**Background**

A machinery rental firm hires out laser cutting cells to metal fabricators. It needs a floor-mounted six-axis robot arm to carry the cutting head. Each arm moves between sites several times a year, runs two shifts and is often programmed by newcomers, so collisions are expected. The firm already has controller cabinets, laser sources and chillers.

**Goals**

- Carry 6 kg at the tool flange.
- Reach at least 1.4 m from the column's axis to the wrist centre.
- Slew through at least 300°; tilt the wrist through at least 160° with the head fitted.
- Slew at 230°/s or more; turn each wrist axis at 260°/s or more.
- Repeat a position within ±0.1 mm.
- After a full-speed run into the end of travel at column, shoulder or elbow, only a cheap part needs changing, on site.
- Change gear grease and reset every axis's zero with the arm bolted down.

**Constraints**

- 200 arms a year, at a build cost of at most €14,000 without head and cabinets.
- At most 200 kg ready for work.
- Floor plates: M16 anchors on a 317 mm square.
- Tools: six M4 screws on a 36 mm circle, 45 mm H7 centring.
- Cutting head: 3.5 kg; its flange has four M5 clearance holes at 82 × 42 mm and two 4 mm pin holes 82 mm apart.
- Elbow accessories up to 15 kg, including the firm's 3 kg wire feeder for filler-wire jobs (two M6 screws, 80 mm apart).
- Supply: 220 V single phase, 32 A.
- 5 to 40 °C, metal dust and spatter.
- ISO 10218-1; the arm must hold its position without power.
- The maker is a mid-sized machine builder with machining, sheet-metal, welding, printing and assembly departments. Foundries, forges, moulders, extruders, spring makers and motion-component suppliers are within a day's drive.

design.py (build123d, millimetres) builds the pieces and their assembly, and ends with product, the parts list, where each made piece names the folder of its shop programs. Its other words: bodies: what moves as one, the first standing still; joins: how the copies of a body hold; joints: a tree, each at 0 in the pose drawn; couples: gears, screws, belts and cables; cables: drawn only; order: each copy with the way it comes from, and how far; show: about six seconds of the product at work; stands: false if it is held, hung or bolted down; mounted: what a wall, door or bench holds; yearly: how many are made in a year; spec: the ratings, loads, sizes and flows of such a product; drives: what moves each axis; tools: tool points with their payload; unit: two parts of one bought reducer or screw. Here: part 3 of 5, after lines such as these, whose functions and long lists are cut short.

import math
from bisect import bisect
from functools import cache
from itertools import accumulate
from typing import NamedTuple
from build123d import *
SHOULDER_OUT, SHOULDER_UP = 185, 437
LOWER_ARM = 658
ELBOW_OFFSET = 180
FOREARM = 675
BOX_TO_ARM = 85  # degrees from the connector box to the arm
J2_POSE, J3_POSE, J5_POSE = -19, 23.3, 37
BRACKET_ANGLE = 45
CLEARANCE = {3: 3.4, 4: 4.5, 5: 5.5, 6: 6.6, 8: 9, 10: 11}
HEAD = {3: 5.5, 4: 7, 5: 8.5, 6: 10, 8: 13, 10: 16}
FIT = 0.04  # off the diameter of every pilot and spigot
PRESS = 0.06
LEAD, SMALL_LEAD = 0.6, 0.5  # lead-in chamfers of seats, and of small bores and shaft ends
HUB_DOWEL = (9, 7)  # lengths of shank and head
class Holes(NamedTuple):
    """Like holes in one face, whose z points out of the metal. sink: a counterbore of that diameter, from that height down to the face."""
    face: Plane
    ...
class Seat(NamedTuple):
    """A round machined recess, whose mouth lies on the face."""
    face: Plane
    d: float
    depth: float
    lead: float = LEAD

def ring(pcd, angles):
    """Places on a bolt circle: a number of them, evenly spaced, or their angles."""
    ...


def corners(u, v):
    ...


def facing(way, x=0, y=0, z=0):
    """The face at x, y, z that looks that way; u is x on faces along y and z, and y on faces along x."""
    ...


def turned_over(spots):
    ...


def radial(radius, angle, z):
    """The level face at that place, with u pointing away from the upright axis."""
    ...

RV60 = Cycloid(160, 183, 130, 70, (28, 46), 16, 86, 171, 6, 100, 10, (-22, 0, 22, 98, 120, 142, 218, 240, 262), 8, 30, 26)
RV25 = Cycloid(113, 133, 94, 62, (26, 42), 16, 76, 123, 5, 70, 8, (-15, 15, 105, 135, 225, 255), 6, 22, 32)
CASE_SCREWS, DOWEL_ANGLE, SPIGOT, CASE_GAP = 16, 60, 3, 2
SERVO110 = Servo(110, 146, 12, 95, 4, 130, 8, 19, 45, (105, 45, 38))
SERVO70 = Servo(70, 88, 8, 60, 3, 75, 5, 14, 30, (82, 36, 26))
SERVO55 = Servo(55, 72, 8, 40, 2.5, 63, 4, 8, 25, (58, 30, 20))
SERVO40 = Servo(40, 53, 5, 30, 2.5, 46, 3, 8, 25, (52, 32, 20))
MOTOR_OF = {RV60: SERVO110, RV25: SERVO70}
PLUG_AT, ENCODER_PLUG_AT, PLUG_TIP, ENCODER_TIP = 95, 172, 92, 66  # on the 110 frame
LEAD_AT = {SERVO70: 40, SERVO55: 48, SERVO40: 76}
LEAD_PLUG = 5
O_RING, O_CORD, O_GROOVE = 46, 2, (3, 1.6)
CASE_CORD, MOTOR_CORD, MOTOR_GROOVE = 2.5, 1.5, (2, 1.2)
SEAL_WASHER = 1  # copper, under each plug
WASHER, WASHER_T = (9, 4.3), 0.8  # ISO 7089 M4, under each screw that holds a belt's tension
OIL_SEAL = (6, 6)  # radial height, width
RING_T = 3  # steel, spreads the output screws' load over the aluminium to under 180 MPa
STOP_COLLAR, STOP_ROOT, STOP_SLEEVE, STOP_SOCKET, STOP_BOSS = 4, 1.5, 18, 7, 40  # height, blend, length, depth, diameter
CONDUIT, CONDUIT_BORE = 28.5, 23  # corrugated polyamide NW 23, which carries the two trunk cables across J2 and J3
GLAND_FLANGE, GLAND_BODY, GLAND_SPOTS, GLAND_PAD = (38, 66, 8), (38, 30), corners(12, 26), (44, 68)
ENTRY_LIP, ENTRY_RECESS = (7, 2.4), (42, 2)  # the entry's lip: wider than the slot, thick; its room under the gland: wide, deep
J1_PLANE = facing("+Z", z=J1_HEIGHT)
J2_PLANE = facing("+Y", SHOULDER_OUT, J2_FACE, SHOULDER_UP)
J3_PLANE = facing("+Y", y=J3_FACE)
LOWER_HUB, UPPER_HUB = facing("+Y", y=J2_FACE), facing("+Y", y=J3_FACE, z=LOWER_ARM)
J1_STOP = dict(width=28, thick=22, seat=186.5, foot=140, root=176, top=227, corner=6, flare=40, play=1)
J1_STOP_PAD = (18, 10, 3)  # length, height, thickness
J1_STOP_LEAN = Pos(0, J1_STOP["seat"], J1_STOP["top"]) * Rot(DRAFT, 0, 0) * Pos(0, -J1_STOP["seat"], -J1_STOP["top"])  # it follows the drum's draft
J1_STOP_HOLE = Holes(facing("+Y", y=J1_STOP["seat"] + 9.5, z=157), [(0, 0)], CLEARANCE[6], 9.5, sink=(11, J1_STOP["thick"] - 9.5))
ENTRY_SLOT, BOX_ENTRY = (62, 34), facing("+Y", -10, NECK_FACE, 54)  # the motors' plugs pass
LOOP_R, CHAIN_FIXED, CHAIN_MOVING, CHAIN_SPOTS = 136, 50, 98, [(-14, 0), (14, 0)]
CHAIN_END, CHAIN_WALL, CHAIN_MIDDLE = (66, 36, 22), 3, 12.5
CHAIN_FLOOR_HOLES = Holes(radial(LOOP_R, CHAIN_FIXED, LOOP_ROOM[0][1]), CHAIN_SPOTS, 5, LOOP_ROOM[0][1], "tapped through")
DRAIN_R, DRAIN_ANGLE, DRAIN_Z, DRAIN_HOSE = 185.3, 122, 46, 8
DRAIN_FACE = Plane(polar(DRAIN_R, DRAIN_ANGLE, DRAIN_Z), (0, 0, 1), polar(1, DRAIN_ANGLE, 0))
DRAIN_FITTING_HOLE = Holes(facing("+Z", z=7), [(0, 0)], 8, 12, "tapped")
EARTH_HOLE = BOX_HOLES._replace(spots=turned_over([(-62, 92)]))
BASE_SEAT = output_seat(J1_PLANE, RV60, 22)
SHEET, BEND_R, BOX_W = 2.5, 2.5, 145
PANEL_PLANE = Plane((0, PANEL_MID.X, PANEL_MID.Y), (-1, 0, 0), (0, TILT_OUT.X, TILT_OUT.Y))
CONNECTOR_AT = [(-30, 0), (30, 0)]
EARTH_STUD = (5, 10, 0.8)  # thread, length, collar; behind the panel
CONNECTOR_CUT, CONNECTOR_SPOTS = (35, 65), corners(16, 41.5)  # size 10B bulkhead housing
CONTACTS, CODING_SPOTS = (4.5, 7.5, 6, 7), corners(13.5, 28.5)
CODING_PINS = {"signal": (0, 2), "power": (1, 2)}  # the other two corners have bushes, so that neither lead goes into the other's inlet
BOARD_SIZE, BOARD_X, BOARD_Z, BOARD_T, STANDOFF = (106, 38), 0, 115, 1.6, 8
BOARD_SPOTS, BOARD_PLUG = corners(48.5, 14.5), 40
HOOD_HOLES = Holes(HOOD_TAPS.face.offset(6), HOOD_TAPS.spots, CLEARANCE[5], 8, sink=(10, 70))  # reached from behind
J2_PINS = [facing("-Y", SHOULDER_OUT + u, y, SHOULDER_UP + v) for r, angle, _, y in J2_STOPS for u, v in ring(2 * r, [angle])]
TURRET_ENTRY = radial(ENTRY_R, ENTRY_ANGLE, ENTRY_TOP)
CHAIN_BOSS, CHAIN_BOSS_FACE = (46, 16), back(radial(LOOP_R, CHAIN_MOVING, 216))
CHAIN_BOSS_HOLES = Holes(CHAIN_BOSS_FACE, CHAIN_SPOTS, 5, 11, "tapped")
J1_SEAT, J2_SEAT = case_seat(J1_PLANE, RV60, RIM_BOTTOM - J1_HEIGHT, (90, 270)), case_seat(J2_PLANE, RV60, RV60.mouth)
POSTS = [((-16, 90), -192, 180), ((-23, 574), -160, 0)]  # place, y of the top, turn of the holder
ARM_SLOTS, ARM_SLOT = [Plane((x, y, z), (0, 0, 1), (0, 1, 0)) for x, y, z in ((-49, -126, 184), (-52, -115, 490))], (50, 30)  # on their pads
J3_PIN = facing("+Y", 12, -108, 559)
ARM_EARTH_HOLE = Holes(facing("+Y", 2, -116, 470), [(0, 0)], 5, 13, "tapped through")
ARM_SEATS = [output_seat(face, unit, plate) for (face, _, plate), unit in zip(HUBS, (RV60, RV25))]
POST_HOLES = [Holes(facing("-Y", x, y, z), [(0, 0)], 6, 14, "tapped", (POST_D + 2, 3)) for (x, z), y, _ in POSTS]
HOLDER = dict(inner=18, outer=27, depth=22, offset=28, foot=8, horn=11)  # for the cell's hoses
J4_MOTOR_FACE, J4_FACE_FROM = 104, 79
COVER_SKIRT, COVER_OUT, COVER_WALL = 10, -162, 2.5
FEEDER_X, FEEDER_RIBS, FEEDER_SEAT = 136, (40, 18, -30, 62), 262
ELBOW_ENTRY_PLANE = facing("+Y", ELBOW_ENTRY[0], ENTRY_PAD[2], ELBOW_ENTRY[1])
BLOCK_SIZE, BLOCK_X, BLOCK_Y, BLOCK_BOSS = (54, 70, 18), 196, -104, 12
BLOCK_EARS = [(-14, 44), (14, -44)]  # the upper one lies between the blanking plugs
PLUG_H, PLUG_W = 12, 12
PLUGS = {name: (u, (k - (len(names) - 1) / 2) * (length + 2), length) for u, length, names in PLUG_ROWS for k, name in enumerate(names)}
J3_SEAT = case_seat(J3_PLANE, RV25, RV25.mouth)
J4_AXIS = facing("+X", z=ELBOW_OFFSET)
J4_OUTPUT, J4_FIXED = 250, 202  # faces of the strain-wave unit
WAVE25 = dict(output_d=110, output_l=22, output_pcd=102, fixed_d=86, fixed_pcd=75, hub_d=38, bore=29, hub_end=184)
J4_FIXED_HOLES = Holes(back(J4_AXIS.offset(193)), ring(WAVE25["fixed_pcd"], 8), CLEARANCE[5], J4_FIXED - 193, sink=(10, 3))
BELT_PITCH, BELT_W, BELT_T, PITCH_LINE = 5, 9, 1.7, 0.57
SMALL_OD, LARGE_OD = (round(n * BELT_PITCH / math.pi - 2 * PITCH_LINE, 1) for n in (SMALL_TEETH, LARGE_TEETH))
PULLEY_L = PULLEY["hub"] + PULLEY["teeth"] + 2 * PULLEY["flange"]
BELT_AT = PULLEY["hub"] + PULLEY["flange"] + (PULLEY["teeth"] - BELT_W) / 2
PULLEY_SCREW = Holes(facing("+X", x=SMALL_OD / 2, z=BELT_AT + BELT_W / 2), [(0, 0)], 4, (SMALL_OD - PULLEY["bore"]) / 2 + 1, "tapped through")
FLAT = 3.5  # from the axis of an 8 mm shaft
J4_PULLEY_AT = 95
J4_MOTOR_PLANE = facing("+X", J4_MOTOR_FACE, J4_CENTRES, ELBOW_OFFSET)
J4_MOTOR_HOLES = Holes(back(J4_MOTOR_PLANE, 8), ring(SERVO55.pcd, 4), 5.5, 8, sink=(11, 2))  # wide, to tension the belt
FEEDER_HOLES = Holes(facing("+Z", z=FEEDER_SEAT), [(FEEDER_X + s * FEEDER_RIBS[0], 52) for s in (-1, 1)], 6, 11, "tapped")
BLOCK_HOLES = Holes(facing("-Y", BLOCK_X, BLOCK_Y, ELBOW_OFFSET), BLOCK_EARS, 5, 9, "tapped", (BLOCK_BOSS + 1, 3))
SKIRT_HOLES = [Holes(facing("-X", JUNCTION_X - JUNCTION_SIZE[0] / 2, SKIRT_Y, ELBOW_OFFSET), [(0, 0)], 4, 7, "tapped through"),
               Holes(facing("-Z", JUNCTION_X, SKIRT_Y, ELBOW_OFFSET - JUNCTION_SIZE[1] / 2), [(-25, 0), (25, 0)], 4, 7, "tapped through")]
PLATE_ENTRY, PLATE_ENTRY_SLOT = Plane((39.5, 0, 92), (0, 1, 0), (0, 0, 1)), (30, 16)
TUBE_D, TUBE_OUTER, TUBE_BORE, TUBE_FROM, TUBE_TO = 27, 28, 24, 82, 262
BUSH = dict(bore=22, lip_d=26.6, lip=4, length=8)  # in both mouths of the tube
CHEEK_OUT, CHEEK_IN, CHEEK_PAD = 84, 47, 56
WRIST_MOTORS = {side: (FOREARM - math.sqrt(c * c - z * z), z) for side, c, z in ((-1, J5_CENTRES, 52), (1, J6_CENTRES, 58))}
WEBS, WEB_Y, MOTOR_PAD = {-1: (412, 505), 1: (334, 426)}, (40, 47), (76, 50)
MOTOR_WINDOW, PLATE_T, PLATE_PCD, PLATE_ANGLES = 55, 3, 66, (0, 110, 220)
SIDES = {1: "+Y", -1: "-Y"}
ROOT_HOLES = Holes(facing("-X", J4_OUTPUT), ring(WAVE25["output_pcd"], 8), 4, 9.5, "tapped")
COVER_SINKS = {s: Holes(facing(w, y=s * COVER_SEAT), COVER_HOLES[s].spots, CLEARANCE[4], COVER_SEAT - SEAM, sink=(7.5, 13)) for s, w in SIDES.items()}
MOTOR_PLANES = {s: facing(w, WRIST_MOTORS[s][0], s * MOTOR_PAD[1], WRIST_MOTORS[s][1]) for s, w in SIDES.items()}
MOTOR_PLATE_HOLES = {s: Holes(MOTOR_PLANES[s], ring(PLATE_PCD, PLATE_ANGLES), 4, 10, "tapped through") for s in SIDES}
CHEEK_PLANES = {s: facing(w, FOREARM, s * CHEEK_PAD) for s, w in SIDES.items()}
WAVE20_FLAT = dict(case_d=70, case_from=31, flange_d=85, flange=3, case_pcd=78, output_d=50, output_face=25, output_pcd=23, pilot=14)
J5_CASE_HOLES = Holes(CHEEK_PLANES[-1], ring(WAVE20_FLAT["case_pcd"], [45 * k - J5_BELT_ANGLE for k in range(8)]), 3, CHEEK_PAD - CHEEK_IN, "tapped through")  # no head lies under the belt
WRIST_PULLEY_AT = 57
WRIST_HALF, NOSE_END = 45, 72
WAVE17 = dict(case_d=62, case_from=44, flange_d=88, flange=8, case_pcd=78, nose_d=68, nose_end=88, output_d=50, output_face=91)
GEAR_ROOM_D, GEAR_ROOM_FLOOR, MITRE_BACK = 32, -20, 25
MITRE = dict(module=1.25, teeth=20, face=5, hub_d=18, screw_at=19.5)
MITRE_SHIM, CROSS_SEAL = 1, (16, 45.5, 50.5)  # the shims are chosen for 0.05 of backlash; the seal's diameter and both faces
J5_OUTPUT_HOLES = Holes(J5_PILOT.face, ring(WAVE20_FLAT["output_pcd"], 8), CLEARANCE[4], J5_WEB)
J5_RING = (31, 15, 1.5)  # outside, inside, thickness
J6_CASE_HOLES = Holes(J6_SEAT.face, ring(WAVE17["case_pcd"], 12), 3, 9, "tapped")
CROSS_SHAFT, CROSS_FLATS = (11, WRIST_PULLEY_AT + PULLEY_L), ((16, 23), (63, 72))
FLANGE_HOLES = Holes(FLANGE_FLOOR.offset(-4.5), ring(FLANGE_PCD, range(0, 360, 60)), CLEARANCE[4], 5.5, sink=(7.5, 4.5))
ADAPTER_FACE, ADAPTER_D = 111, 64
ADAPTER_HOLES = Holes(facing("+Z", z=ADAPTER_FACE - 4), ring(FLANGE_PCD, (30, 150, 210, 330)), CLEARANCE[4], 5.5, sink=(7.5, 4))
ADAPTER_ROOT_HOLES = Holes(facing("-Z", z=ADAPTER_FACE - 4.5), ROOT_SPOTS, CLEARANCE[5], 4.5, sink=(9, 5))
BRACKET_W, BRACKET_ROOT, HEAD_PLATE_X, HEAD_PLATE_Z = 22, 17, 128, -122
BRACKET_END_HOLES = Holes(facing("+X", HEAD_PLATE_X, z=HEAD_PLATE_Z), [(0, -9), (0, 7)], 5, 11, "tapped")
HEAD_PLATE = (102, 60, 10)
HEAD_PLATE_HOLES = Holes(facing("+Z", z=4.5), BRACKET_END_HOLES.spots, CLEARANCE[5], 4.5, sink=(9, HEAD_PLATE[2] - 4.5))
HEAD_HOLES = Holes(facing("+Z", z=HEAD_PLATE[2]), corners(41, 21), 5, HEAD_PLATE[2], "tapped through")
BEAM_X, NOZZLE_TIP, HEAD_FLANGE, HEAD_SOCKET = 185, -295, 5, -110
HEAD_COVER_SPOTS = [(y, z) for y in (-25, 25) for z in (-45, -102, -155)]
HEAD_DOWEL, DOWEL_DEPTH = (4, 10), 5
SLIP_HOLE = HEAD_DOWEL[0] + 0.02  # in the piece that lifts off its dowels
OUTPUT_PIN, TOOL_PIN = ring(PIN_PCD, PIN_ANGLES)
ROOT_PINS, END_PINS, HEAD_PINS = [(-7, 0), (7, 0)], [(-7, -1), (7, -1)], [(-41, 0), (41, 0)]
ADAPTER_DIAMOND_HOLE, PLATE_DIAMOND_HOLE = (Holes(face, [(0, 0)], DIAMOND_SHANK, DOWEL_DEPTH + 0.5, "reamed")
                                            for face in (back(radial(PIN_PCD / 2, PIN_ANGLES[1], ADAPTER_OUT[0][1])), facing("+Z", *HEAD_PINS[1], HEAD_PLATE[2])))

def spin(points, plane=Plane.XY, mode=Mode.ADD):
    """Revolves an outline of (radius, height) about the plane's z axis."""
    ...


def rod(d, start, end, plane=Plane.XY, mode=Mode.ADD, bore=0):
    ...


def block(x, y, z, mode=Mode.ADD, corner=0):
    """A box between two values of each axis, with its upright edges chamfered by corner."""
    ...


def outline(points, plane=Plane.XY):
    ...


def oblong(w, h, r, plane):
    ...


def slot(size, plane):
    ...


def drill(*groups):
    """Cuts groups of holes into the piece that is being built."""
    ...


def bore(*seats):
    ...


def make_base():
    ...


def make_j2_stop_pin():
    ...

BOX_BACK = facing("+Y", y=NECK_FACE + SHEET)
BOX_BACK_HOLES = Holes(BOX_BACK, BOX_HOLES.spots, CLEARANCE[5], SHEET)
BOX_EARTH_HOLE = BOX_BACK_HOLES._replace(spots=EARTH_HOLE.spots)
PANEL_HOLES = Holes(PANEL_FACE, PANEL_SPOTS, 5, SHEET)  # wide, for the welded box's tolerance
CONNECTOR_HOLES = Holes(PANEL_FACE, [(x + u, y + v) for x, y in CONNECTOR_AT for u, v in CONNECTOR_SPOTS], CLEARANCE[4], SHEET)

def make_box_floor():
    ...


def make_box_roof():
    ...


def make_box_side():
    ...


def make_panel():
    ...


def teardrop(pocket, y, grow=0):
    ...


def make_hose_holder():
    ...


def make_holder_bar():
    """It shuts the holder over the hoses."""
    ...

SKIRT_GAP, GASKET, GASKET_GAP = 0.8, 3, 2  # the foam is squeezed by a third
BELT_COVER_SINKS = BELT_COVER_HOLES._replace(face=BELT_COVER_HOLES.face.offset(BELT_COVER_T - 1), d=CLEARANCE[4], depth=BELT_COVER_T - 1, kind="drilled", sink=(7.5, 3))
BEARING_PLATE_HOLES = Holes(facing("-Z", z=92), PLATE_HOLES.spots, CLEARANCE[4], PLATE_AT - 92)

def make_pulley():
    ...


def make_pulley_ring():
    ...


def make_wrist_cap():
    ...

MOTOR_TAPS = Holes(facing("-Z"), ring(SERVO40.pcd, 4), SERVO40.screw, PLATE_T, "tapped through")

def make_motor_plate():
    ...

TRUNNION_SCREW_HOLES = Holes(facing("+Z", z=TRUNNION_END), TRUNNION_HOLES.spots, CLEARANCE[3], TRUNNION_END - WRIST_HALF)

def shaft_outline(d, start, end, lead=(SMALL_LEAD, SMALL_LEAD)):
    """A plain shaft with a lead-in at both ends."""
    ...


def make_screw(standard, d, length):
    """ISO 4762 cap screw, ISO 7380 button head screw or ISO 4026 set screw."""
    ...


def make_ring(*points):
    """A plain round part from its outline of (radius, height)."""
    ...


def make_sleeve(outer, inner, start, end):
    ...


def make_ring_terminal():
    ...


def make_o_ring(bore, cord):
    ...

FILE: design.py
def key_or_flat(motor, mode, play=0):
    """The key on a large shaft, or the flat on an 8 mm one."""
    if motor.shaft > 8:
        half = round(motor.shaft / 3) / 2 + play
        block((0, motor.shaft / 2 + 2 + play), (-half, half), (2 - motor.shaft_l - 2 * play, -12 + 200 * play), mode)
    else:
        block((FLAT, 5), (-5, 5), (-motor.shaft_l, -12), Mode.SUBTRACT)


def motor_section(motor, z, notched=True):
    """The square section, with its corners relieved for the flange screws."""
    reach = HEAD[motor.screw] / 2 + 1
    with BuildSketch(Plane.XY.offset(z)) as square:
        Rectangle(motor.frame - notched, motor.frame - notched)
        Circle(motor.corners / 2, mode=Mode.INTERSECT)
        if notched and motor is not SERVO55:
            with Locations(*corners(*[motor.pcd / 2 * math.cos(math.pi / 4) - reach + 20] * 2)):
                RectangleRounded(40, 40, reach, mode=Mode.SUBTRACT)
    return square.sketch


def flange_holes(motor):
    tapped = motor is SERVO55
    return Holes(facing("-Z"), ring(motor.pcd, 4), motor.screw if tapped else CLEARANCE[motor.screw], motor.flange, "tapped through" if tapped else "drilled")


@cache
def make_stator(motor):
    stator = motor.lengths[0]
    with BuildPart() as housing:
        extrude(motor_section(motor, 0, False), motor.flange)
        extrude(motor_section(motor, motor.flange), stator - motor.flange)
        spin(shaft_outline(motor.pilot - FIT, -motor.pilot_h, 1))
        if motor is SERVO110:
            block((-21, 21), (50, 66), (PLUG_AT - 28, stator))
            rod(28, 60, PLUG_TIP, facing("+Y", z=PLUG_AT - 6))
        if motor is SERVO70:
            for x in (-10, 10):
                block((x - 7, x + 7), (30, motor.frame / 2 + 11), (LEAD_AT[motor] - 20, LEAD_AT[motor]), corner=1)
        if motor is SERVO55:
            block((-12, 12), (25, motor.frame / 2 + LEAD_PLUG), (LEAD_AT[motor] - 7, LEAD_AT[motor] + 7), corner=1)
        rod(motor.shaft + 0.1, -10, stator + 1, mode=Mode.SUBTRACT)
        if motor in MOTOR_OF.values():
            rod(motor.shaft + 2 * OIL_SEAL[0], -motor.pilot_h, OIL_SEAL[1] - motor.pilot_h, mode=Mode.SUBTRACT)
        rod(motor.frame / 2 + 1, motor.flange + 3, stator - 6, mode=Mode.SUBTRACT)
        drill(flange_holes(motor))
    return housing.part


def make_oil_seal(shaft, outer, wet, dry):
    """A radial shaft seal between two heights; its lip points to the wet one."""
    r, out, step = shaft / 2, outer / 2, (dry - wet) / 3
    return make_ring((out, wet), (out, dry), (r + 0.5, dry), (r, wet + step), (r + 1.5, wet + 2 * step), (out - 1, wet + 2 * step), (out - 1, wet))


def motor_oil_seal(motor):
    return make_oil_seal(motor.shaft, motor.shaft + 2 * OIL_SEAL[0], -motor.pilot_h, OIL_SEAL[1] - motor.pilot_h)


def shaft_end_hole(motor):
    return Holes(facing("-Z", z=-motor.shaft_l), [(0, 0)], 6 if motor is SERVO110 else 5, 15, "tapped")


@cache
def make_rotor(motor):
    stator, brake, _ = motor.lengths
    with BuildPart() as rotor:
        spin(shaft_outline(motor.shaft - 0.02, -motor.shaft_l, stator + brake + 8))
        rod(motor.frame / 2, motor.flange + 3.1, stator - 6.1)
        rod(motor.frame * 0.6, stator + brake - 9, stator + brake - 6)  # brake disc
        rod(motor.frame * 0.45, stator + brake + 5, stator + brake + 6)  # code disc
        key_or_flat(motor, Mode.ADD)
        if motor.shaft > 8:
            drill(shaft_end_hole(motor))
    return rotor.part


@cache
def make_brake(motor):
    start, end = motor.lengths[0], sum(motor.lengths[:2])
    with BuildPart() as brake:
        extrude(motor_section(motor, start), end - start)
        if motor is SERVO40:
            block((-5, 5), (15, motor.frame / 2 + LEAD_PLUG), (LEAD_AT[motor] - 6, LEAD_AT[motor] + 6))
        rod(motor.shaft + 1, start, end, mode=Mode.SUBTRACT)
        rod(motor.frame * 0.6 + 1, end - 9.2, end - 5.8, mode=Mode.SUBTRACT)
    return brake.part


@cache
def make_encoder(motor):
    start, end = sum(motor.lengths[:2]), sum(motor.lengths)
    with BuildPart() as encoder:
        if motor is SERVO110:
            spin([(0, start), (48, start), (48, end - 3), (45, end), (0, end)])
            rod(20, 40, ENCODER_TIP, facing("+Y", z=ENCODER_PLUG_AT))
        else:
            extrude(motor_section(motor, start), end - start)
            spin([(motor.frame / 2, end), (motor.frame, end - motor.frame / 2), (motor.frame, end)], mode=Mode.SUBTRACT)
        rod(motor.frame * 0.65, start, end - 4, mode=Mode.SUBTRACT)
    return encoder.part


def case_holes(unit):
    return Holes(facing("-Z", z=unit.flange[0]), ring(unit.case_pcd, CASE_SCREWS), CLEARANCE[unit.case_screw] - 0.3, unit.flange[1] - unit.flange[0])


def carrier_holes(unit):
    return Holes(facing("-Z"), turned_over(ring(unit.output_pcd, unit.output_angles)), unit.output_screw, 2 * unit.output_screw, "tapped")


RACE, RACE_W, SEAL_W = (7, 3), 12, 7  # a main bearing reaches so far into the carrier and the case


def races(unit):
    return [(15, 15 + RACE_W), (unit.length - 8 - RACE_W, unit.length - 8)]


@cache
def make_cycloid_case(unit):
    r, inner, (_, low), (high, _) = (unit.case_d - FIT) / 2, unit.output_d / 2 + RACE[1], *races(unit)
    nose = (unit.case_pcd - HEAD[unit.case_screw]) / 2 - 0.5
    with BuildPart() as case:
        spin([(inner, 5), (nose, 5), (nose, unit.flange[0]), (unit.flange_d / 2, unit.flange[0]), (unit.flange_d / 2, unit.flange[1]), (r, unit.flange[1]), (r, unit.length - 1),
              (r - 1, unit.length), (inner, unit.length), (inner, high), (unit.output_d / 2 - 2, high), (unit.output_d / 2 - 2, low), (inner, low)])
        drill(case_holes(unit))
    return case.part


@cache
def make_cycloid_carrier(unit):
    r, waist, (low, _), (_, high) = (unit.output_d - FIT) / 2, unit.output_d / 2 - RACE[0] - 0.05, *races(unit)
    hole = unit.gear_d / 2 + 0.05
    with BuildPart() as carrier:
        spin([(hole, 0), (r - 0.5, 0), (r, 0.5), (r, low - 0.05), (waist, low - 0.05), (waist, high + 0.05), (r, high + 0.05), (r, unit.length), (hole + 1, unit.length), (hole, unit.length - 1)])
        drill(carrier_holes(unit), Holes(facing("-Z"), turned_over(ring(unit.output_pcd, [DOWEL_ANGLE])), unit.dowel + 0.02, 7.1))
    return carrier.part


def make_main_bearing(unit):
    return make_sleeve(unit.output_d + 2 * RACE[1], unit.output_d - 2 * RACE[0], 0, RACE_W)


def make_lip_seal(unit):
    r = unit.output_d / 2
    return make_ring((r + RACE[1], 6), (r + RACE[1], 6 + SEAL_W), (r + 2, 6 + SEAL_W), (r + 2, 8), (r, 11), (r, 6))


@cache
def make_input_gear(unit):
    """Drawn from the motor's face, like the shaft that it sits on."""
    motor = MOTOR_OF[unit]
    with BuildPart() as gear:
        nose, mouth = unit.gear_from - unit.motor_at, -motor.pilot_h - 4
        spin(shaft_outline(unit.gear_d, nose, mouth, (1, 1)))
        rod(CLEARANCE[shaft_end_hole(motor).d], nose, mouth, mode=Mode.SUBTRACT)
        bore(Seat(facing("+Z", z=mouth), motor.shaft, motor.shaft_l + mouth))
        key_or_flat(motor, Mode.SUBTRACT, 0.05)
    return gear.part


def cross_roller(inner, outer, middle):
    """The square-on-edge track of a crossed roller bearing."""
    r, half = (inner + outer) / 2, (outer - inner) / 2
    return (r - half, middle), (r, middle - half), (r + half, middle), (r, middle + half)


J4_ROLLERS, J5_ROLLERS, J6_ROLLERS = cross_roller(37, 47, 236), cross_roller(22, 28, -20.5), cross_roller(21.5, 28.5, 78)
J4_OUTPUT_BACK = J4_OUTPUT - WAVE25["output_l"]
J4_CASE_TAPS = Holes(facing("-Z", z=J4_FIXED), J4_FIXED_HOLES.spots, 5, 10, "tapped")
J5_FACE, J5_FRONT, J5_TOP = WAVE20_FLAT["output_face"] - CHEEK_PAD, WAVE20_FLAT["case_from"] - CHEEK_PAD, WAVE20_FLAT["flange"]
J5_OUTPUT_TAPS = Holes(facing("-Z", z=J5_FACE), J5_OUTPUT_HOLES.spots, 4, 9, "tapped")
J6_OUTPUT_TAPS = Holes(facing("+Z", z=WAVE17["output_face"]), FLANGE_HOLES.spots, 4, 9, "tapped")


def make_j4_case():
    r = (WAVE25["fixed_d"] - FIT) / 2
    with BuildPart() as case:
        spin([(19.05, J4_FIXED), (r, J4_FIXED), (r, J4_OUTPUT_BACK - 0.5), (41.9, J4_OUTPUT_BACK - 0.5), (41.9, 243.5), (32, 243.5), (32, 209.9), (19.05, 209.9)])
        spin(J4_ROLLERS, mode=Mode.SUBTRACT)
        drill(J4_CASE_TAPS)
    return case.part


def make_j4_output():
    r = (WAVE25["output_d"] - FIT) / 2
    with BuildPart() as output:
        spin([(42.1, J4_OUTPUT_BACK), (r, J4_OUTPUT_BACK), (r, J4_OUTPUT), (19.05, J4_OUTPUT), (19.05, 244), (42.1, 244)])
        rod(63.4, 211, 245, bore=61.2)  # flexspline
        spin(loosened(J4_ROLLERS), mode=Mode.SUBTRACT)
        drill(Holes(facing("+Z", z=J4_OUTPUT), ROOT_HOLES.spots, CLEARANCE[4], WAVE25["output_l"]))
    return output.part


def make_j4_wave():
    with BuildPart() as wave:
        rod(WAVE25["hub_d"] - FIT, WAVE25["hub_end"], J4_OUTPUT - 2, bore=WAVE25["bore"])
        rod(61, 210, 222, bore=WAVE25["bore"])
        block((18.5, 20), (-9, 9), (186, 196), Mode.SUBTRACT)
        block((-9, 9), (18.5, 20), (186, 196), Mode.SUBTRACT)
    return wave.part


def loosened(track):
    return [(r + 0.07 * (k - 1) * (k % 2 == 0), z + 0.07 * (k - 2) * (k % 2)) for k, (r, z) in enumerate(track)]


def make_j5_case():
    w = WAVE20_FLAT
    r, inner = (w["case_d"] - FIT) / 2, w["output_d"] / 2 + 0.05
    with BuildPart() as case:
        spin([(inner, J5_FRONT), (r - 0.5, J5_FRONT), (r, J5_FRONT + 0.5), (r, 0), (w["flange_d"] / 2, 0), (w["flange_d"] / 2, J5_TOP), (7, J5_TOP), (7, 0), (5.55, 0), (5.55, -2.9),
              (26.1, -2.9), (26.1, -17.2), (inner, -17.2)])
        spin(J5_ROLLERS, mode=Mode.SUBTRACT)
        drill(Holes(facing("+Z", z=J5_TOP), J5_CASE_HOLES.spots, CLEARANCE[3], J5_TOP))
    return case.part


def make_j5_output():
    r, pilot = (WAVE20_FLAT["output_d"] - FIT) / 2, (WAVE20_FLAT["pilot"] - FIT) / 2
    with BuildPart() as output:
        spin([(0, J5_FACE - 4), (pilot - 0.6, J5_FACE - 4), (pilot, J5_FACE - 3.4), (pilot, J5_FACE), (r, J5_FACE), (r, -16), (0, -16)])
        spin([(20, -17), (25.8, -17), (25.8, -3.5), (25.2, -3.5), (25.2, -16.4), (20, -16.4)])  # flexspline
        spin(loosened(J5_ROLLERS), mode=Mode.SUBTRACT)
        drill(J5_OUTPUT_TAPS)
    return output.part


def make_j5_wave():
    shoulder = WRIST_PULLEY_AT - CHEEK_PAD
    with BuildPart() as wave:
        spin([(0, -10), (25, -10), (25, -3), (5.5, -3), (5.5, shoulder), (3.99, shoulder), *shaft_outline(7.98, shoulder, shoulder + PULLEY_L)[3:]])
        block((FLAT, 5), (-5, 5), (shoulder + 6, shoulder + PULLEY_L), Mode.SUBTRACT)
    return wave.part


def make_j6_case():
    w = WAVE17
    r, front = (w["case_d"] - FIT) / 2, NOSE_END + w["flange"]
    with BuildPart() as case:
        spin([(5.55, w["case_from"]), (r, w["case_from"]), (r, NOSE_END), (w["flange_d"] / 2, NOSE_END), (w["flange_d"] / 2, front), (w["nose_d"] / 2, front), (w["nose_d"] / 2, w["nose_end"] - 1),
              (w["nose_d"] / 2 - 1, w["nose_end"]), (25.05, w["nose_end"]), (25.05, 69.5), (22, 69.5), (22, 51.9), (5.55, 51.9)])
        spin(J6_ROLLERS, mode=Mode.SUBTRACT)
        drill(Holes(facing("+Z", z=front), J6_CASE_HOLES.spots, CLEARANCE[3], w["flange"]))
    return case.part


def make_j6_output():
    with BuildPart() as output:
        rod(WAVE17["output_d"] - FIT, 70, WAVE17["output_face"])
        rod(43.4, 52.5, 71, bore=42.2)  # flexspline
        spin(loosened(J6_ROLLERS), mode=Mode.SUBTRACT)
        drill(J6_OUTPUT_TAPS, Holes(J6_OUTPUT_TAPS.face, [OUTPUT_PIN], SLIP_HOLE, DOWEL_DEPTH + 0.5))
    return output.part


def make_j6_wave():
    with BuildPart() as wave:
        spin([*shaft_outline(7.98, 12, MITRE_BACK)[:3], (3.99, MITRE_BACK), (5.5, MITRE_BACK), (5.5, 52), (21, 52), (21, 60), (0, 60)])
        block((FLAT, 5), (-5, 5), CROSS_FLATS[0], Mode.SUBTRACT)
    return wave.part


MITRE_SCREW = Holes(facing("+X", MITRE["hub_d"] / 2, z=MITRE["screw_at"]), [(0, 0)], 4, 6, "tapped through")


def make_mitre_gear():
    """Its cone's apex lies at the origin."""
    m, r, tilt = MITRE["module"], MITRE["module"] * MITRE["teeth"] / 2, math.cos(math.pi / 4)
    reach, pressure = r / tilt, math.radians(20)
    small, involute = 1 - MITRE["face"] / reach, lambda a: math.tan(a) - a
    flank = [(h, (reach + h) * ((math.pi * m / 4 - 0.06) / reach + involute(pressure) - involute(math.acos(min(1, reach * math.cos(pressure) / (reach + h)))))) for h in (m * k for k in (-1.5, -0.8, -0.4, 0, 0.5, 1))]
    points = flank + [(h, -w) for h, w in flank[::-1]]
    ends = [outline([(h * f, w * f) for h, w in points], Plane((r * f, 0, r * f), (1, 0, -1), (1, 0, 1))) for f in (1, small)]
    root = (r - 1.25 * m * tilt, r + 1.25 * m * tilt)
    with BuildPart() as tooth:
        loft(ends, ruled=True)
    with BuildPart() as gear:
        spin([(4, root[1] * small - 0.3), (root[0] * small - 0.3, root[1] * small - 0.3), (root[0] * small, root[1] * small), root, (root[0] + 0.1, root[1] + 0.1), (MITRE["hub_d"] / 2, 16.3),
              (MITRE["hub_d"] / 2, MITRE_BACK - MITRE_SHIM), (4 + SMALL_LEAD, MITRE_BACK - MITRE_SHIM), (4, MITRE_BACK - MITRE_SHIM - SMALL_LEAD)])
        with PolarLocations(0, MITRE["teeth"]):
            add(tooth.part)
        drill(MITRE_SCREW)
    return gear.part


def make_belt(centres, far_od):
    """It lies on the tips of the teeth, from the motor's pulley at the origin along +x."""
    with BuildPart() as belt:
        for grow, mode in ((BELT_T, Mode.ADD), (0.02, Mode.SUBTRACT)):
            loop = teardrop(((0, 0), SMALL_OD / 2, (centres, 0), far_od / 2, 0), 0, grow)
            extrude(Plane.XY.location * facing("-Y").location.inverse() * loop, BELT_W, dir=(0, 0, 1), mode=mode)
    return belt.part


def make_stop_sleeve(pin):
    return make_sleeve(pin.sleeve, pin.shank - 0.4, pin.length - STOP_SLEEVE - 1, pin.length - 1)


def make_stop_pad():
    with BuildPart() as pad:
        extrude(oblong(*J1_STOP_PAD[:2], 1, Plane.XY), J1_STOP_PAD[2])
    return pad.part


def hose_fitting(thread, length, flats, height, nose):
    """A push-in fitting: its thread below the hexagon, and the hose's socket between the two heights of nose."""
    with BuildPart() as fitting:
        rod(thread, -length, 0)
        with BuildSketch():
            RegularPolygon(flats / 2, 6, major_radius=False)
        extrude(amount=height)
        rod(DRAIN_HOSE + 5, *nose)
        rod(DRAIN_HOSE + 0.2, (nose[0] + nose[1]) / 2, nose[1], mode=Mode.SUBTRACT)
        rod(5, -30, 30, mode=Mode.SUBTRACT)
    return fitting.part


def make_drain_nipple():
    return hose_fitting(8, 10, 14, 6, (6, 22))


def make_drain_fitting():
    with BuildPart() as fitting:
        add(hose_fitting(16, 10, 22, DRAIN_FITTING_HOLE.face.origin.Z, (-10, -26)))
        drill(DRAIN_FITTING_HOLE)
    return fitting.part


def make_chain_end():
    width, length, height = CHAIN_END
    with BuildPart() as end:
        block((-width / 2, width / 2), (-length / 2, length / 2), (0, height))
        block((CHAIN_WALL - width / 2, width / 2 - CHAIN_WALL), (-length / 2, length / 2), (CHAIN_WALL, height), Mode.SUBTRACT)
        drill(Holes(facing("+Z", z=CHAIN_WALL), CHAIN_SPOTS, CLEARANCE[5], CHAIN_WALL))
    return end.part


def make_tube_bush():
    """Its lip is rounded toward the bore, and the cables slide on it."""
    r, out = BUSH["bore"] / 2, BUSH["lip_d"] / 2
    with BuildPart() as bush:
        rod(BUSH["lip_d"], 0, BUSH["lip"], bore=BUSH["bore"])
        fillet(bush.edges().group_by(Axis.Z)[-1].sort_by(SortBy.LENGTH)[0], out - r - 0.3)
        rod(TUBE_BORE + PRESS, -BUSH["length"], 0, bore=BUSH["bore"])
    return bush.part


def make_eye_bolt():
    with BuildPart() as eye:
        spin([(0, -9), (3, -9), (3, 0), (9, 0), (8, 6), (0, 6)])
        with Locations(Plane.YZ.location * Pos(0, 20)):
            Torus(15.5, 3)
    return eye.part


def make_blanking_plug():
    with BuildPart() as plug:
        spin([(0, -5), (8, -5), (8, 0), (11, 0), (11, 2), (10, 3), (0, 3)])
        with BuildSketch(Plane.XY.offset(3)):
            RegularPolygon(4.6, 6)
        extrude(amount=-4, mode=Mode.SUBTRACT)
    return plug.part


CABLE_D = {"J1 encoder": 5, "J1 power": 8, "arm power": 11, "arm signal": 8, "J2 encoder": 5, "J2 power": 8, "J3 power": 7, "J3 encoder": 5,
           "J4 power": 6, "J4 encoder": 5, "feeder": 5, "arm earth": 3, "J5": 6, "head": 5, "J6": 6}


def lanes(*names):
    """The places of cables that lie side by side."""
    edges = [0, *accumulate(CABLE_D[name] + 1.2 for name in names)]
    return {name: ((a + b - edges[-1]) / 2, 0) for name, a, b in zip(names, edges, edges[1:])}


# Where each cable passes each entry: along the slot, and across it
BOX_LANES = lanes("J1 encoder", "J1 power", "arm power", "arm signal", "J2 encoder", "J2 power")
TRUNK_LANES = {"arm power": (-4.5, 0), "arm signal": (6, 0)}
TURRET_LANES = {"J1 encoder": (-23, 6), "J1 power": (-24, -3), **TRUNK_LANES, "J2 encoder": (23, 6), "J2 power": (24, -3)}
ELBOW_LANES = {"J3 power": (-24, 6), "J3 encoder": (-23, -7), "arm earth": (-30, -1), **TRUNK_LANES, "J4 power": (23, -7), "J4 encoder": (23, 7), "feeder": (29, 0)}
WRIST_LANES = lanes("J5", "head", "J6")
ENTRY_SQUEEZE, LIPPED_SQUEEZE, GROMMET_SQUEEZE = {ENTRY_SLOT: 4, PLATE_ENTRY_SLOT: 1.4}, 2, 0.6  # across the slot or hole


def make_cable_entry(size, places, start, end, lip=False):
    """It is larger than its slot, and so closes on the cables. Under a conduit's gland it has a lip, which lies on the pad."""
    length, width = (v + (LIPPED_SQUEEZE if lip else ENTRY_SQUEEZE[size]) for v in size)  # it is slit, and goes round the cables once their plugs have passed the slot; drawn whole
    with BuildPart() as entry:
        extrude(slot((length, width), Plane.XY.offset(start)), end - start + ENTRY_LIP[1] * lip)
        if lip:
            extrude(oblong(GLAND_FLANGE[0], size[1] + ENTRY_LIP[0], 3, Plane.XY.offset(end)), ENTRY_LIP[1])
        for name, spot in places.items():
            rod(CABLE_D[name] + 0.2, start, end + ENTRY_LIP[1], facing("+Z", *spot), Mode.SUBTRACT)
    return entry.part


GLAND_FOOT_HOLES = Holes(facing("+Z", z=GLAND_FLANGE[2]), GLAND_SPOTS, CLEARANCE[5], GLAND_FLANGE[2])


def make_conduit_gland():
    """The conduit stands on the flange. The two halves and the ribs that lie in the corrugations are drawn as one plain collar"""
    (length, width, thick), (d, height) = GLAND_FLANGE, GLAND_BODY
    with BuildPart() as gland:
        extrude(oblong(length, width, 5, Plane.XY), thick)
        spin([(0, thick), (d / 2 - 1, thick), (d / 2 - 1, height - 12), (d / 2, height - 12), (d / 2, height - 2), (d / 2 - 2, height), (0, height)])
        block((-length, length), (-ENTRY_RECESS[0] / 2, ENTRY_RECESS[0] / 2), (0, ENTRY_RECESS[1]), Mode.SUBTRACT)
        bore(Seat(facing("+Z", z=height), CONDUIT + 0.2, height - thick, 1.5), Seat(facing("+Z", z=thick), CONDUIT_BORE, thick, 0))
        drill(GLAND_FOOT_HOLES)
    return gland.part


CONNECTOR_FLANGE, CONNECTOR_BACK = 4, -20


def make_connector_housing():
    with BuildPart() as housing:
        extrude(oblong(43, 93, 4, Plane.XY), CONNECTOR_FLANGE)
        extrude(oblong(43, 73, 6, Plane.XY), 27)
        extrude(oblong(34, 64, 3, Plane.XY), 27, mode=Mode.SUBTRACT)
        drill(Holes(facing("+Z", z=CONNECTOR_FLANGE), CONNECTOR_SPOTS, CLEARANCE[4], CONNECTOR_FLANGE))
    return housing.part


def make_connector_insert(use):
    """The power inlet has pins, sunk in a shroud, so that the live lead ends in sockets; the signal inlet has sockets."""
    top = 24
    with BuildPart() as insert:
        extrude(oblong(34, 64, 3, Plane.XY.offset(CONNECTOR_BACK)), top - CONNECTOR_BACK)
        if use == "power":
            extrude(oblong(28, 51, 1, Plane.XY.offset(top)), -10, mode=Mode.SUBTRACT)
        with BuildSketch(Plane.XY.offset(top - (10 if use == "power" else 8))):
            with GridLocations(*CONTACTS):
                Circle(0.8 if use == "power" else 1.3)
        extrude(amount=8, mode=Mode.ADD if use == "power" else Mode.SUBTRACT)
        for k, spot in enumerate(CODING_SPOTS):
            pin = k in CODING_PINS[use]
            rod(3 if pin else 3.2, top, top + (9 if pin else -10), facing("+Z", *spot), Mode.ADD if pin else Mode.SUBTRACT)
    return insert.part


def make_connector_latch():
    """It hinges on the housing's sides, and stands open."""
    side = [(20, 7), (30, 7), (35, 14), (47.5, 19), (50, 30), (45, 32), (42, 25), (31, 23), (27, 32), (21, 30), (24, 20)]
    with BuildPart() as latch:
        for x in (21.5, -23):
            extrude(outline(side, Plane.YZ.offset(x)), 1.5, dir=(1, 0, 0))
        extrude(outline([(47.5, 19), (50, 30), (48.5, 30.5), (46, 19.5)], Plane.YZ), 22, both=True)
    return latch.part

def make_plug_block():
    """With its eleven plugs in their sockets; each has a key on one side and a latch on the other."""
    w, h, t = BLOCK_SIZE
    with BuildPart() as plugs:
        block((-w / 2, w / 2), (-h / 2, h / 2), (-t, 3), corner=3)
        for u, v in BLOCK_EARS:
            extrude(slot((10, abs(v) + 10), facing("+Z", u, v / 2)), 3)
        for u, v, length in PLUGS.values():
            block((u - PLUG_W / 2, u + PLUG_W / 2), (v - length / 2, v + length / 2), (3, PLUG_H), corner=1)
            block((u - PLUG_W / 2 - 1, u), (v + length / 2 - 4, v + length / 2 - 2), (3, 7))
            block((u, u + PLUG_W / 2 + 1.5), (v - 2.5, v + 2.5), (3, PLUG_H - 2))
        drill(Holes(facing("+Z", z=3), BLOCK_HOLES.spots, CLEARANCE[5], 3))
    return plugs.part


# The feeder is drawn from the underside of its foot, midway across its width.
FEEDER_FOOT, FEEDER_FRONT, FEEDER_ROLLS, FEEDER_MOTOR = 5, -22, (28, 32), (60, 50, 115)
FEEDER_KNOB, KNOB_FLUTES = Plane((36, -18, 88), (0, 1, 0), (0.28, 0, 0.96)), 6
FEEDER_FACE = facing("-Y", y=FEEDER_FRONT)
FEEDER_PINS = Holes(FEEDER_FACE, [(s * x, z) for x, z in ((8, 72), (54, 50)) for s in (-1, 1)], 6, 5)  # pivots of the pressure arms, and locks of the wire guides
FEEDER_SEAM = [(0, 84), (0, 64), (12, 52), (46, 52), (52, 60), (62, 60)]  # under each pressure arm


def make_feeder():
    shape = [(44, 8), (58, 26), (63, 52), (58, 74), (46, 86), (26, 80), (10, 86), (0, 82)]
    with BuildPart() as feeder:
        block((-48, 48), (-20, 60), (0, FEEDER_FOOT), corner=3)
        extrude(outline(shape + [(-x, z) for x, z in shape[-2::-1]], facing("-Y", y=8)), 8 - FEEDER_FRONT)
        block((-44, 44), (-18, 8), (0, 10))
        block((-58, 58), (8, 36), (FEEDER_FOOT, 86), corner=2)
        d, z, end = FEEDER_MOTOR
        spin([(0, 30), (d / 2, 30), (d / 2, end - 3), (d / 2 - 3, end), (12, end), (11, end + 3), (0, end + 3)], facing("+Y", z=z))
        for s in (-1, 1):
            rod(38, -FEEDER_FRONT - 4, 40, facing("-Y", s * FEEDER_ROLLS[0], 0, FEEDER_ROLLS[1]), Mode.SUBTRACT)
            rod(15, 0, -FEEDER_FRONT + 7, facing("-Y", s * FEEDER_ROLLS[0], 0, FEEDER_ROLLS[1]))
            rod(30, 0, -FEEDER_FRONT + 1, facing("-Y", s * FEEDER_ROLLS[0], 0, 68))  # pressure rollers
            bore(Seat(facing("-Y", s * FEEDER_ROLLS[0], FEEDER_FRONT - 7, FEEDER_ROLLS[1]), 6, 3, 1))
            block((s * 46, s * 60), (-18, 2), (64, 80), corner=1)  # latches of the pressure arms
            rod(9, 55, 69, facing("+X" if s > 0 else "-X", 0, -14, 50))  # wire guides
            rod(8, -30, 12, Plane((s * FEEDER_KNOB.origin.X, *tuple(FEEDER_KNOB.origin)[1:]), (0, 1, 0), (s * FEEDER_KNOB.z_dir.X, 0, FEEDER_KNOB.z_dir.Z)))
            with BuildSketch(FEEDER_FACE) as seam:
                with BuildLine():
                    FilletPolyline(*[(s * x, z) for x, z in FEEDER_SEAM], radius=3)
                trace(line_width=1.2)
            extrude(seam.sketch, 2, both=True, mode=Mode.SUBTRACT)
        drill(FEEDER_PINS, Holes(facing("+Z", z=FEEDER_FOOT), [(x - FEEDER_X, y) for x, y in FEEDER_HOLES.spots], CLEARANCE[6], FEEDER_FOOT))
    return feeder.part


def make_feeder_knob():
    with BuildPart() as knob:
        spin([(0, 12), (4, 12), (4, 2), (6, 2), (8.5, 8), (8.5, 20), (6, 24), (0, 24)])
        for spot in ring(19, KNOB_FLUTES):
            rod(4, 2, 24, facing("+Z", *spot), Mode.SUBTRACT)
    return knob.part


def make_feeder_pin():
    r = FEEDER_PINS.d / 2
    return make_ring((0, -FEEDER_PINS.depth), (r, -FEEDER_PINS.depth), (r, 3), (r - 1, 4), (0, 4))


def make_head():
    """Drawn on the beam, with the wrist centre's height as zero."""
    rear = HEAD_PLATE_X + HEAD_PLATE[2] - BEAM_X
    with BuildPart() as head:
        block((rear, rear + HEAD_FLANGE), (-49, 49), (HEAD_PLATE_Z - 29, HEAD_PLATE_Z + 29))
        block((rear, -26), (-27, 27), (HEAD_PLATE_Z - 27, HEAD_PLATE_Z + 27))
        block((-28, 30), (-31, 31), (-162, -72), corner=2)  # focusing lens
        block((-21, 27), (-29, 29), (-203, -160), corner=3)  # protective window drawer
        block((-22, 22), (-23, 23), (-74, 12), corner=3)  # collimator
        block((-21, 21), (-22, 22), (10, 28), corner=2)
        block((20, 27), (-15, 15), (-22, 8), corner=2)
        block((28, 64), (-31, 31), (-162, -38), corner=2)  # focus drive
        block((64, 67), (-30, 30), (-161, -39))
        spin([(0, 26), (17, 26), (17, 36), (21, 38), (21, 48), (20, 49), (22, 50), (22, 62), (19, 67), (14, 68), (14, 76), (0, 76)])  # QBH fibre socket
        spin([(0, -200), (22, -200), (22, -212), (18, -220), (14.5, -222), (13.5, -250), (10.5, -252), (6.5, -284), (0, -284)])  # height sensor
        rod(7, 8, 44, facing("+Z", 22, 19))
        spin([(0, -73), (3.5, -73), (3.5, -56), (2, -54), (2, -14), (3, -13), (3, -7), (0, -7)], facing("+Z", 24, -22))  # cooling pipe, from the collimator to the lens
        block((27, 28.5), (-22, 22), (-190, -172))  # front of the drawer
        drill(Holes(facing("+X", 28.5, z=-181), [(-15, 0), (15, 0)], 5, 3, "blind"))
        for y in (-14, 6):
            spin([(0, -40), (7, -40), (7, -33), (4.5, -32), (4.5, -22), (0, -22)], facing("+Z", 46, y))
        for z in (16, -28, HEAD_SOCKET, -176):
            rod(10, 20, 40, facing("+Y", -10, 0, z))  # water, signals and gas
        for y, z in HEAD_COVER_SPOTS:
            rod(6, 65.5, 68, facing("+X", 0, y, z), Mode.SUBTRACT)
        rod(20, 66, 68.5, facing("+X", 0, 4, -126), bore=15)  # rim of the focus window
        rod(18, 20, 31, facing("+Y", 10, 0, -8))  # centring knob
        drill(*(Holes(facing("-Y", 0, y, z), [(-14, 0), (13, 0)], 3, 4, "blind") for y, z in ((-31, -122), (-31, -151), (-29, -179))))
        spin([(0, 77), (8, 77), (8, 40), (14, 20), (14, -150), (2, -284), (0, -284)], mode=Mode.SUBTRACT)
        drill(*(Holes(facing("+X", rear + HEAD_FLANGE, z=HEAD_PLATE_Z), spots, d, HEAD_FLANGE) for spots, d in ((HEAD_HOLES.spots, CLEARANCE[5]), (HEAD_PINS, SLIP_HOLE))))
    return head.part


def make_head_cover_screw():
    """Only the head, which sits in the cover."""
    return make_sleeve(6, 2.5, 65.5, 67.5)


def make_nozzle():
    return make_ring((2, -284), (4.5, -284), (4.5, -286), (1.5, NOZZLE_TIP), (0.75, NOZZLE_TIP))


# ================================================================ Where everything lies
BASE = Rot(0, 0, -90)
TURRET = BASE * Rot(0, 0, 90 - BOX_TO_ARM)
LOWER = TURRET * Pos(SHOULDER_OUT, 0, SHOULDER_UP) * Rot(0, J2_POSE, 0)
ELBOW = LOWER * Pos(0, 0, LOWER_ARM) * Rot(0, J3_POSE, 0)
FORE = ELBOW * Pos(0, 0, ELBOW_OFFSET)
WRIST = FORE * Pos(FOREARM, 0, 0) * Rot(0, J5_POSE, 0)
TOOL = WRIST * Rot(0, -BRACKET_ANGLE, 0)

PANEL = BASE * PANEL_PLANE.location
CONNECTORS = [PANEL * Pos(x, y, SHEET) for x, y in CONNECTOR_AT]
EARTH = BASE * BOX_BACK.location * Pos(*EARTH_HOLE.spots[0])
PANEL_EARTH = PANEL * facing("-Z", z=-EARTH_STUD[2]).location * Rot(0, 0, -90)
BOARD = BASE * BOX_BACK.location * Pos(BOARD_X, -BOARD_Z, STANDOFF - SHEET)
CASES = {1: TURRET * J1_PLANE.location, 2: TURRET * J2_PLANE.location, 3: ELBOW * J3_PLANE.location}
CARRIERS = {1: BASE * J1_PLANE.location, 2: LOWER * LOWER_HUB.location, 3: LOWER * UPPER_HUB.location}
UNITS = {1: RV60, 2: RV60, 3: RV25}
CASE_SEATS = {1: (TURRET, J1_SEAT), 2: (TURRET, J2_SEAT), 3: (ELBOW, J3_SEAT)}
OUTPUT_SEATS = {1: (BASE, BASE_SEAT), 2: (LOWER, ARM_SEATS[0]), 3: (LOWER, ARM_SEATS[1])}
ON_J4, ON_J5, ON_J6 = ELBOW * J4_AXIS.location, WRIST * facing("+Y").location, WRIST * facing("+X").location
J5_UNIT = FORE * CHEEK_PLANES[-1].location
J5_OUTPUT = WRIST * facing("-Y", y=-CHEEK_PAD).location
PADS = {s: FORE * MOTOR_PLANES[s].location for s in SIDES}
MOTORS = {1: CASES[1] * Pos(0, 0, RV60.motor_at) * Rot(0, 0, 90), 2: CASES[2] * Pos(0, 0, RV60.motor_at), 3: CASES[3] * Pos(0, 0, RV25.motor_at),
          4: ELBOW * J4_MOTOR_PLANE.location * Rot(0, 0, 180), 5: PADS[-1] * Rot(180, 0, 90), 6: PADS[1] * Rot(180, 0, 90)}
SERVOS = {1: SERVO110, 2: SERVO110, 3: SERVO70, 4: SERVO55, 5: SERVO40, 6: SERVO40}


def aimed(frame, target, step=1):
    """A shaft, turned in steps of so many degrees until its flat faces the target: the pulley's set screw is then reached between the belt's strands."""
    x, y, _ = (frame.inverse() * target).position
    return frame * Rot(0, 0, round(math.degrees(math.atan2(y, x)) / step) * step)


ROTORS = {k: aimed(MOTORS[k], WRIST) for k in (5, 6)}
J5_INPUT, CROSS = aimed(J5_UNIT, MOTORS[5]), aimed(ON_J5, MOTORS[6], 360 / MITRE["teeth"])
PULLEYS = [MOTORS[4] * Rot(180, 0, 0) * Pos(0, 0, J4_MOTOR_FACE - J4_PULLEY_AT), *(ROTORS[k] * Rot(180, 0, 0) * Pos(0, 0, WRIST_PULLEY_AT - MOTOR_PAD[1]) for k in (5, 6)),
           J5_INPUT * Pos(0, 0, WRIST_PULLEY_AT - CHEEK_PAD), CROSS * Pos(0, 0, WRIST_PULLEY_AT)]
WRIST_BELTS = {s: PADS[s] * Pos(0, 0, WRIST_PULLEY_AT - MOTOR_PAD[1] + BELT_AT) * Rot(0, 0, s * math.degrees(math.atan2(z, FOREARM - x))) for s, (x, z) in WRIST_MOTORS.items()}
J6_INPUT = ON_J6 * Rot(0, 0, 180 / MITRE["teeth"])
MITRES = [CROSS, J6_INPUT]
HOLDERS = [LOWER * holes.face.location * Rot(0, 0, post[2]) for holes, post in zip(POST_HOLES, POSTS)]
FEEDER = ELBOW * Pos(FEEDER_X, 0, FEEDER_SEAT)
HEAD_PLATE_AT = TOOL * BRACKET_END_HOLES.face.location
BEAM = TOOL * Pos(BEAM_X, 0, 0)
CHAIN_ENDS = [BASE * CHAIN_FLOOR_HOLES.face.location, TURRET * CHAIN_BOSS_FACE.location]
DRAIN, NIPPLE = BASE * DRAIN_FACE.location, BASE * BASE_SEAT["grease"].face.location
DRAIN_PLUGS = {1: DRAIN * DRAIN_FITTING_HOLE.face.location, **{k: LOWER * seats["grease"].face.location for k, seats in zip((2, 3), ARM_SEATS)}}
STOP_PADS = [BASE * J1_STOP_LEAN * facing(w, s * J1_STOP["width"] / 2, J1_STOP["seat"] + J1_STOP["thick"] / 2, J1_STOP["top"] - J1_STOP_PAD[1] / 2 - 0.5).location for s, w in ((1, "+X"), (-1, "-X"))]
ARM_ENTRIES = [LOWER * plane.location for plane in ARM_SLOTS]
GLANDS = [TURRET * TURRET_ENTRY.location, *ARM_ENTRIES, ELBOW * ELBOW_ENTRY_PLANE.location]
J2_PINS_AT, J3_PIN_AT = [TURRET * face.location for face in J2_PINS], LOWER * J3_PIN.location
ARM_EARTH = LOWER * ARM_EARTH_HOLE.face.location * Rot(0, 0, 90)
EARTHS = [EARTH, PANEL_EARTH, ARM_EARTH]
TUBE_MOUTHS = [ON_J4 * facing("-Z", z=TUBE_FROM).location, ON_J4 * Pos(0, 0, TUBE_TO)]
HEAD_DOWELS = [ON_J6 * Pos(*OUTPUT_PIN, WAVE17["output_face"]), *(ON_J6 * Pos(u, v, ADAPTER_FACE) for u, v in ROOT_PINS),
               *(HEAD_PLATE_AT * Pos(u, v) for u, v in END_PINS), HEAD_PLATE_AT * Pos(*HEAD_PINS[0], HEAD_PLATE[2])]
HEAD_DIAMONDS = [ON_J6 * ADAPTER_DIAMOND_HOLE.face.location, HEAD_PLATE_AT * PLATE_DIAMOND_HOLE.face.location]
HUB_DOWELS = {k: CARRIERS[k] * radial(unit.output_pcd / 2, DOWEL_ANGLE, -HUB_DOWEL[0]).location for k, unit in UNITS.items()}


def on(frame, holes, grip=0):
    """The places of the screws in those holes; grip: what they clamp above the face."""
    return [frame * holes.face.location * Pos(u, v, grip) for u, v in holes.spots]


def case_o_ring(k):
    return CASES[k] * Pos(0, 0, UNITS[k].length + CASE_GAP / 2) * make_o_ring(UNITS[k].case_d - 2 * CASE_CORD, CASE_CORD)


def motor_o_ring(k):
    return MOTORS[k] * Pos(0, 0, -MOTOR_GROOVE[1] / 2) * make_o_ring(SERVOS[k].pilot, MOTOR_CORD)


def cycloid_screws(k, body, output_body, lengths):
    unit, motor, (housing, case), (link, seat) = UNITS[k], SERVOS[k], CASE_SEATS[k], OUTPUT_SEATS[k]
    return {
        f"J{k} case screw": ("ISO4762", unit.case_screw, lengths[0], body, on(CASES[k], case_holes(unit))),
        f"J{k} output screw": ("ISO4762", unit.output_screw, lengths[1], output_body, on(link, seat["holes"], RING_T * (k > 1))),
        f"J{k} motor screw": ("ISO4762", motor.screw, lengths[2], body, on(MOTORS[k], flange_holes(motor)._replace(face=Plane.XY), motor.flange)),
        f"J{k} draw screw": ("ISO4762", shaft_end_hole(motor).d, 25, f"J{k} rotor", on(MOTORS[k], shaft_end_hole(motor), unit.motor_at - motor.shaft_l - unit.gear_from)),
        f"J{k} grease plug": ("ISO4762", 6, 10, body, on(housing, case["grease_ports"], SEAL_WASHER)),
        f"J{k} drain plug": ("ISO4762", 8, 10, output_body, [DRAIN_PLUGS[k] * Pos(0, 0, SEAL_WASHER)])}


def set_screw(frame, length, reach=FLAT):
    return frame * facing("+X", reach + length).location


# Cap screws are of grade 12.9. All screws go in with medium thread locker, and those that reach into a grease room with thread sealant.
# name: standard, thread, length, body, places
SCREWS = {
    **cycloid_screws(1, "turret", "base", (30, 35, 25)),
    **cycloid_screws(2, "turret", "lower arm", (30, 40, 25)),
    **cycloid_screws(3, "elbow", "lower arm", (25, 35, 20)),
    "Box screw": ("ISO4762", 5, 10, "base", on(BASE, BOX_BACK_HOLES)),
    "Earth screw": ("ISO4762", 5, 12, "base", on(BASE, BOX_EARTH_HOLE, 2)),
    "Arm earth screw": ("ISO4762", 5, 12, "lower arm", [ARM_EARTH * Pos(0, 0, 2)]),
    "J1 stop screw": ("ISO4762", 6, 20, "base", on(BASE * J1_STOP_LEAN, J1_STOP_HOLE)),
    "Fixed chain screw": ("ISO7380", 5, 12, "base", on(BASE, CHAIN_FLOOR_HOLES, CHAIN_WALL)),
    "Moving chain screw": ("ISO7380", 5, 12, "turret", on(TURRET, CHAIN_BOSS_HOLES, CHAIN_WALL)),
    "Panel screw": ("ISO7380", 4, 10, "base", on(PANEL, PANEL_HOLES)),
    "Connector screw": ("ISO7380", 4, 12, "base", on(PANEL, CONNECTOR_HOLES, CONNECTOR_FLANGE)),
    "Board screw": ("ISO4762", 3, 8, "base", [BOARD * Pos(u, v, BOARD_T) for u, v in BOARD_SPOTS]),
    "Turret gland screw": ("ISO4762", 5, 16, "turret", on(GLANDS[0], GLAND_FOOT_HOLES)),
    "Arm gland screw": ("ISO4762", 5, 16, "lower arm", on(GLANDS[1], GLAND_FOOT_HOLES) + on(GLANDS[2], GLAND_FOOT_HOLES)),
    "Elbow gland screw": ("ISO4762", 5, 16, "elbow", on(GLANDS[3], GLAND_FOOT_HOLES)),
    "Hood screw": ("ISO4762", 5, 16, "turret", on(TURRET, HOOD_HOLES)),
    "Holder screw": ("ISO4762", 6, 20, "lower arm", [place * Pos(0, 0, HOLDER["foot"] + 1.6) for place in HOLDERS]),
    "J4 case screw": ("ISO4762", 5, 16, "elbow", on(ELBOW, J4_FIXED_HOLES)),
    "J4 output screw": ("ISO4762", 4, 30, "forearm", on(FORE, ROOT_HOLES, WAVE25["output_l"])),
    "J4 motor screw": ("ISO4762", 4, 16, "elbow", on(ELBOW, J4_MOTOR_HOLES, WASHER_T)),
    "J4 shaft set screw": ("ISO4026", 4, 5, "J4 input", [set_screw(ON_J4 * Pos(0, 0, 191) * Rot(0, 0, a), 5, 18.5) for a in (0, 90)]),
    "Bearing plate screw": ("ISO4762", 4, 12, "elbow", on(ON_J4, BEARING_PLATE_HOLES)),
    "Belt cover screw": ("ISO4762", 4, 10, "elbow", on(ELBOW, BELT_COVER_SINKS)),
    "Plug block screw": ("ISO4762", 5, 10, "elbow", on(ELBOW, BLOCK_HOLES, 3)),
    "Rear skirt screw": ("ISO7380", 4, 10, "elbow", on(ELBOW, SKIRT_HOLES[0], SKIRT_GAP + COVER_WALL)),
    "Lower skirt screw": ("ISO7380", 4, 10, "elbow", on(ELBOW, SKIRT_HOLES[1], SKIRT_GAP + COVER_WALL)),
    "Feeder screw": ("ISO4762", 6, 14, "elbow", on(ELBOW, FEEDER_HOLES, FEEDER_FOOT)),
    "J5 motor screw": ("ISO4762", 3, 8, "forearm", on(PADS[-1], MOTOR_TAPS, SERVO40.flange)),
    "J6 motor screw": ("ISO4762", 3, 8, "forearm", on(PADS[1], MOTOR_TAPS, SERVO40.flange)),
    "J5 plate screw": ("ISO4762", 4, 12, "forearm", on(FORE, MOTOR_PLATE_HOLES[-1], PLATE_T + WASHER_T)),
    "J6 plate screw": ("ISO4762", 4, 12, "forearm", on(FORE, MOTOR_PLATE_HOLES[1], PLATE_T + WASHER_T)),
    "Right cover screw": ("ISO4762", 4, 12, "forearm", on(FORE, COVER_SINKS[-1])),
    "Left cover screw": ("ISO4762", 4, 12, "forearm", on(FORE, COVER_SINKS[1])),
    "J5 case screw": ("ISO4762", 3, 12, "forearm", on(FORE, J5_CASE_HOLES, J5_TOP)),
    "J5 output screw": ("ISO4762", 4, 14, "wrist", on(WRIST, J5_OUTPUT_HOLES, J5_RING[2])),
    "Trunnion screw": ("ISO4762", 3, 20, "wrist", on(ON_J5, TRUNNION_SCREW_HOLES)),
    "J6 case screw": ("ISO4762", 3, 16, "wrist", on(WRIST, J6_CASE_HOLES, WAVE17["flange"])),
    "Flange screw": ("ISO4762", 4, 12, "flange", on(ON_J6, FLANGE_HOLES)),
    "Adapter screw": ("ISO4762", 4, 14, "flange", on(ON_J6, ADAPTER_HOLES)),
    "Bracket screw": ("ISO4762", 5, 12, "flange", on(ON_J6, ADAPTER_ROOT_HOLES)),
    "Head plate screw": ("ISO4762", 5, 14, "flange", on(HEAD_PLATE_AT, HEAD_PLATE_HOLES)),
    "Head screw": ("ISO4762", 5, 14, "flange", on(HEAD_PLATE_AT, HEAD_HOLES, HEAD_FLANGE)),
    "Pulley set screw": ("ISO4026", 4, 8, None, [set_screw(place * Pos(0, 0, PULLEY_SCREW.face.origin.Z), 8) for place in PULLEYS]),
    "Gear set screw": ("ISO4026", 4, 5, None, [set_screw(place * Pos(0, 0, MITRE["screw_at"]), 5) for place in MITRES]),
}


def screws(name):
    return [place * make_screw(*SCREWS[name][:3]) for place in SCREWS[name][4]]


if __name__ == "__main__":
    box_side, holder, plate, cap, pulley, mitre = make_box_side(), make_hose_holder(), make_motor_plate(), make_wrist_cap(), make_pulley(), make_mitre_gear()
    pulley_ring, housing, latch, o_ring, blank = make_pulley_ring(), make_connector_housing(), make_connector_latch(), make_o_ring(O_RING, O_CORD), make_blanking_plug()
    j2_pin, stop_pad, chain_end, terminal, bar, bush = make_j2_stop_pin(), make_stop_pad(), make_chain_end(), make_ring_terminal(), make_holder_bar(), make_tube_bush()
    arm_entry, gland = make_cable_entry(ARM_SLOT, TRUNK_LANES, -12, 0, lip=True), make_conduit_gland()
    assembly = Compound(children=[
        BASE * make_base(),  # Base-1
        BASE * make_box_floor(),  # Box floor-1
        BASE * make_box_roof(),  # Box roof-1
        *[BASE * Plane.YZ.offset(x).location * box_side for x in (BOX_W / 2, -BOX_W / 2 - SHEET)],  # Box side
        PANEL * make_panel(),  # Connector panel-1
        *[place * housing for place in CONNECTORS],  # Connector housing
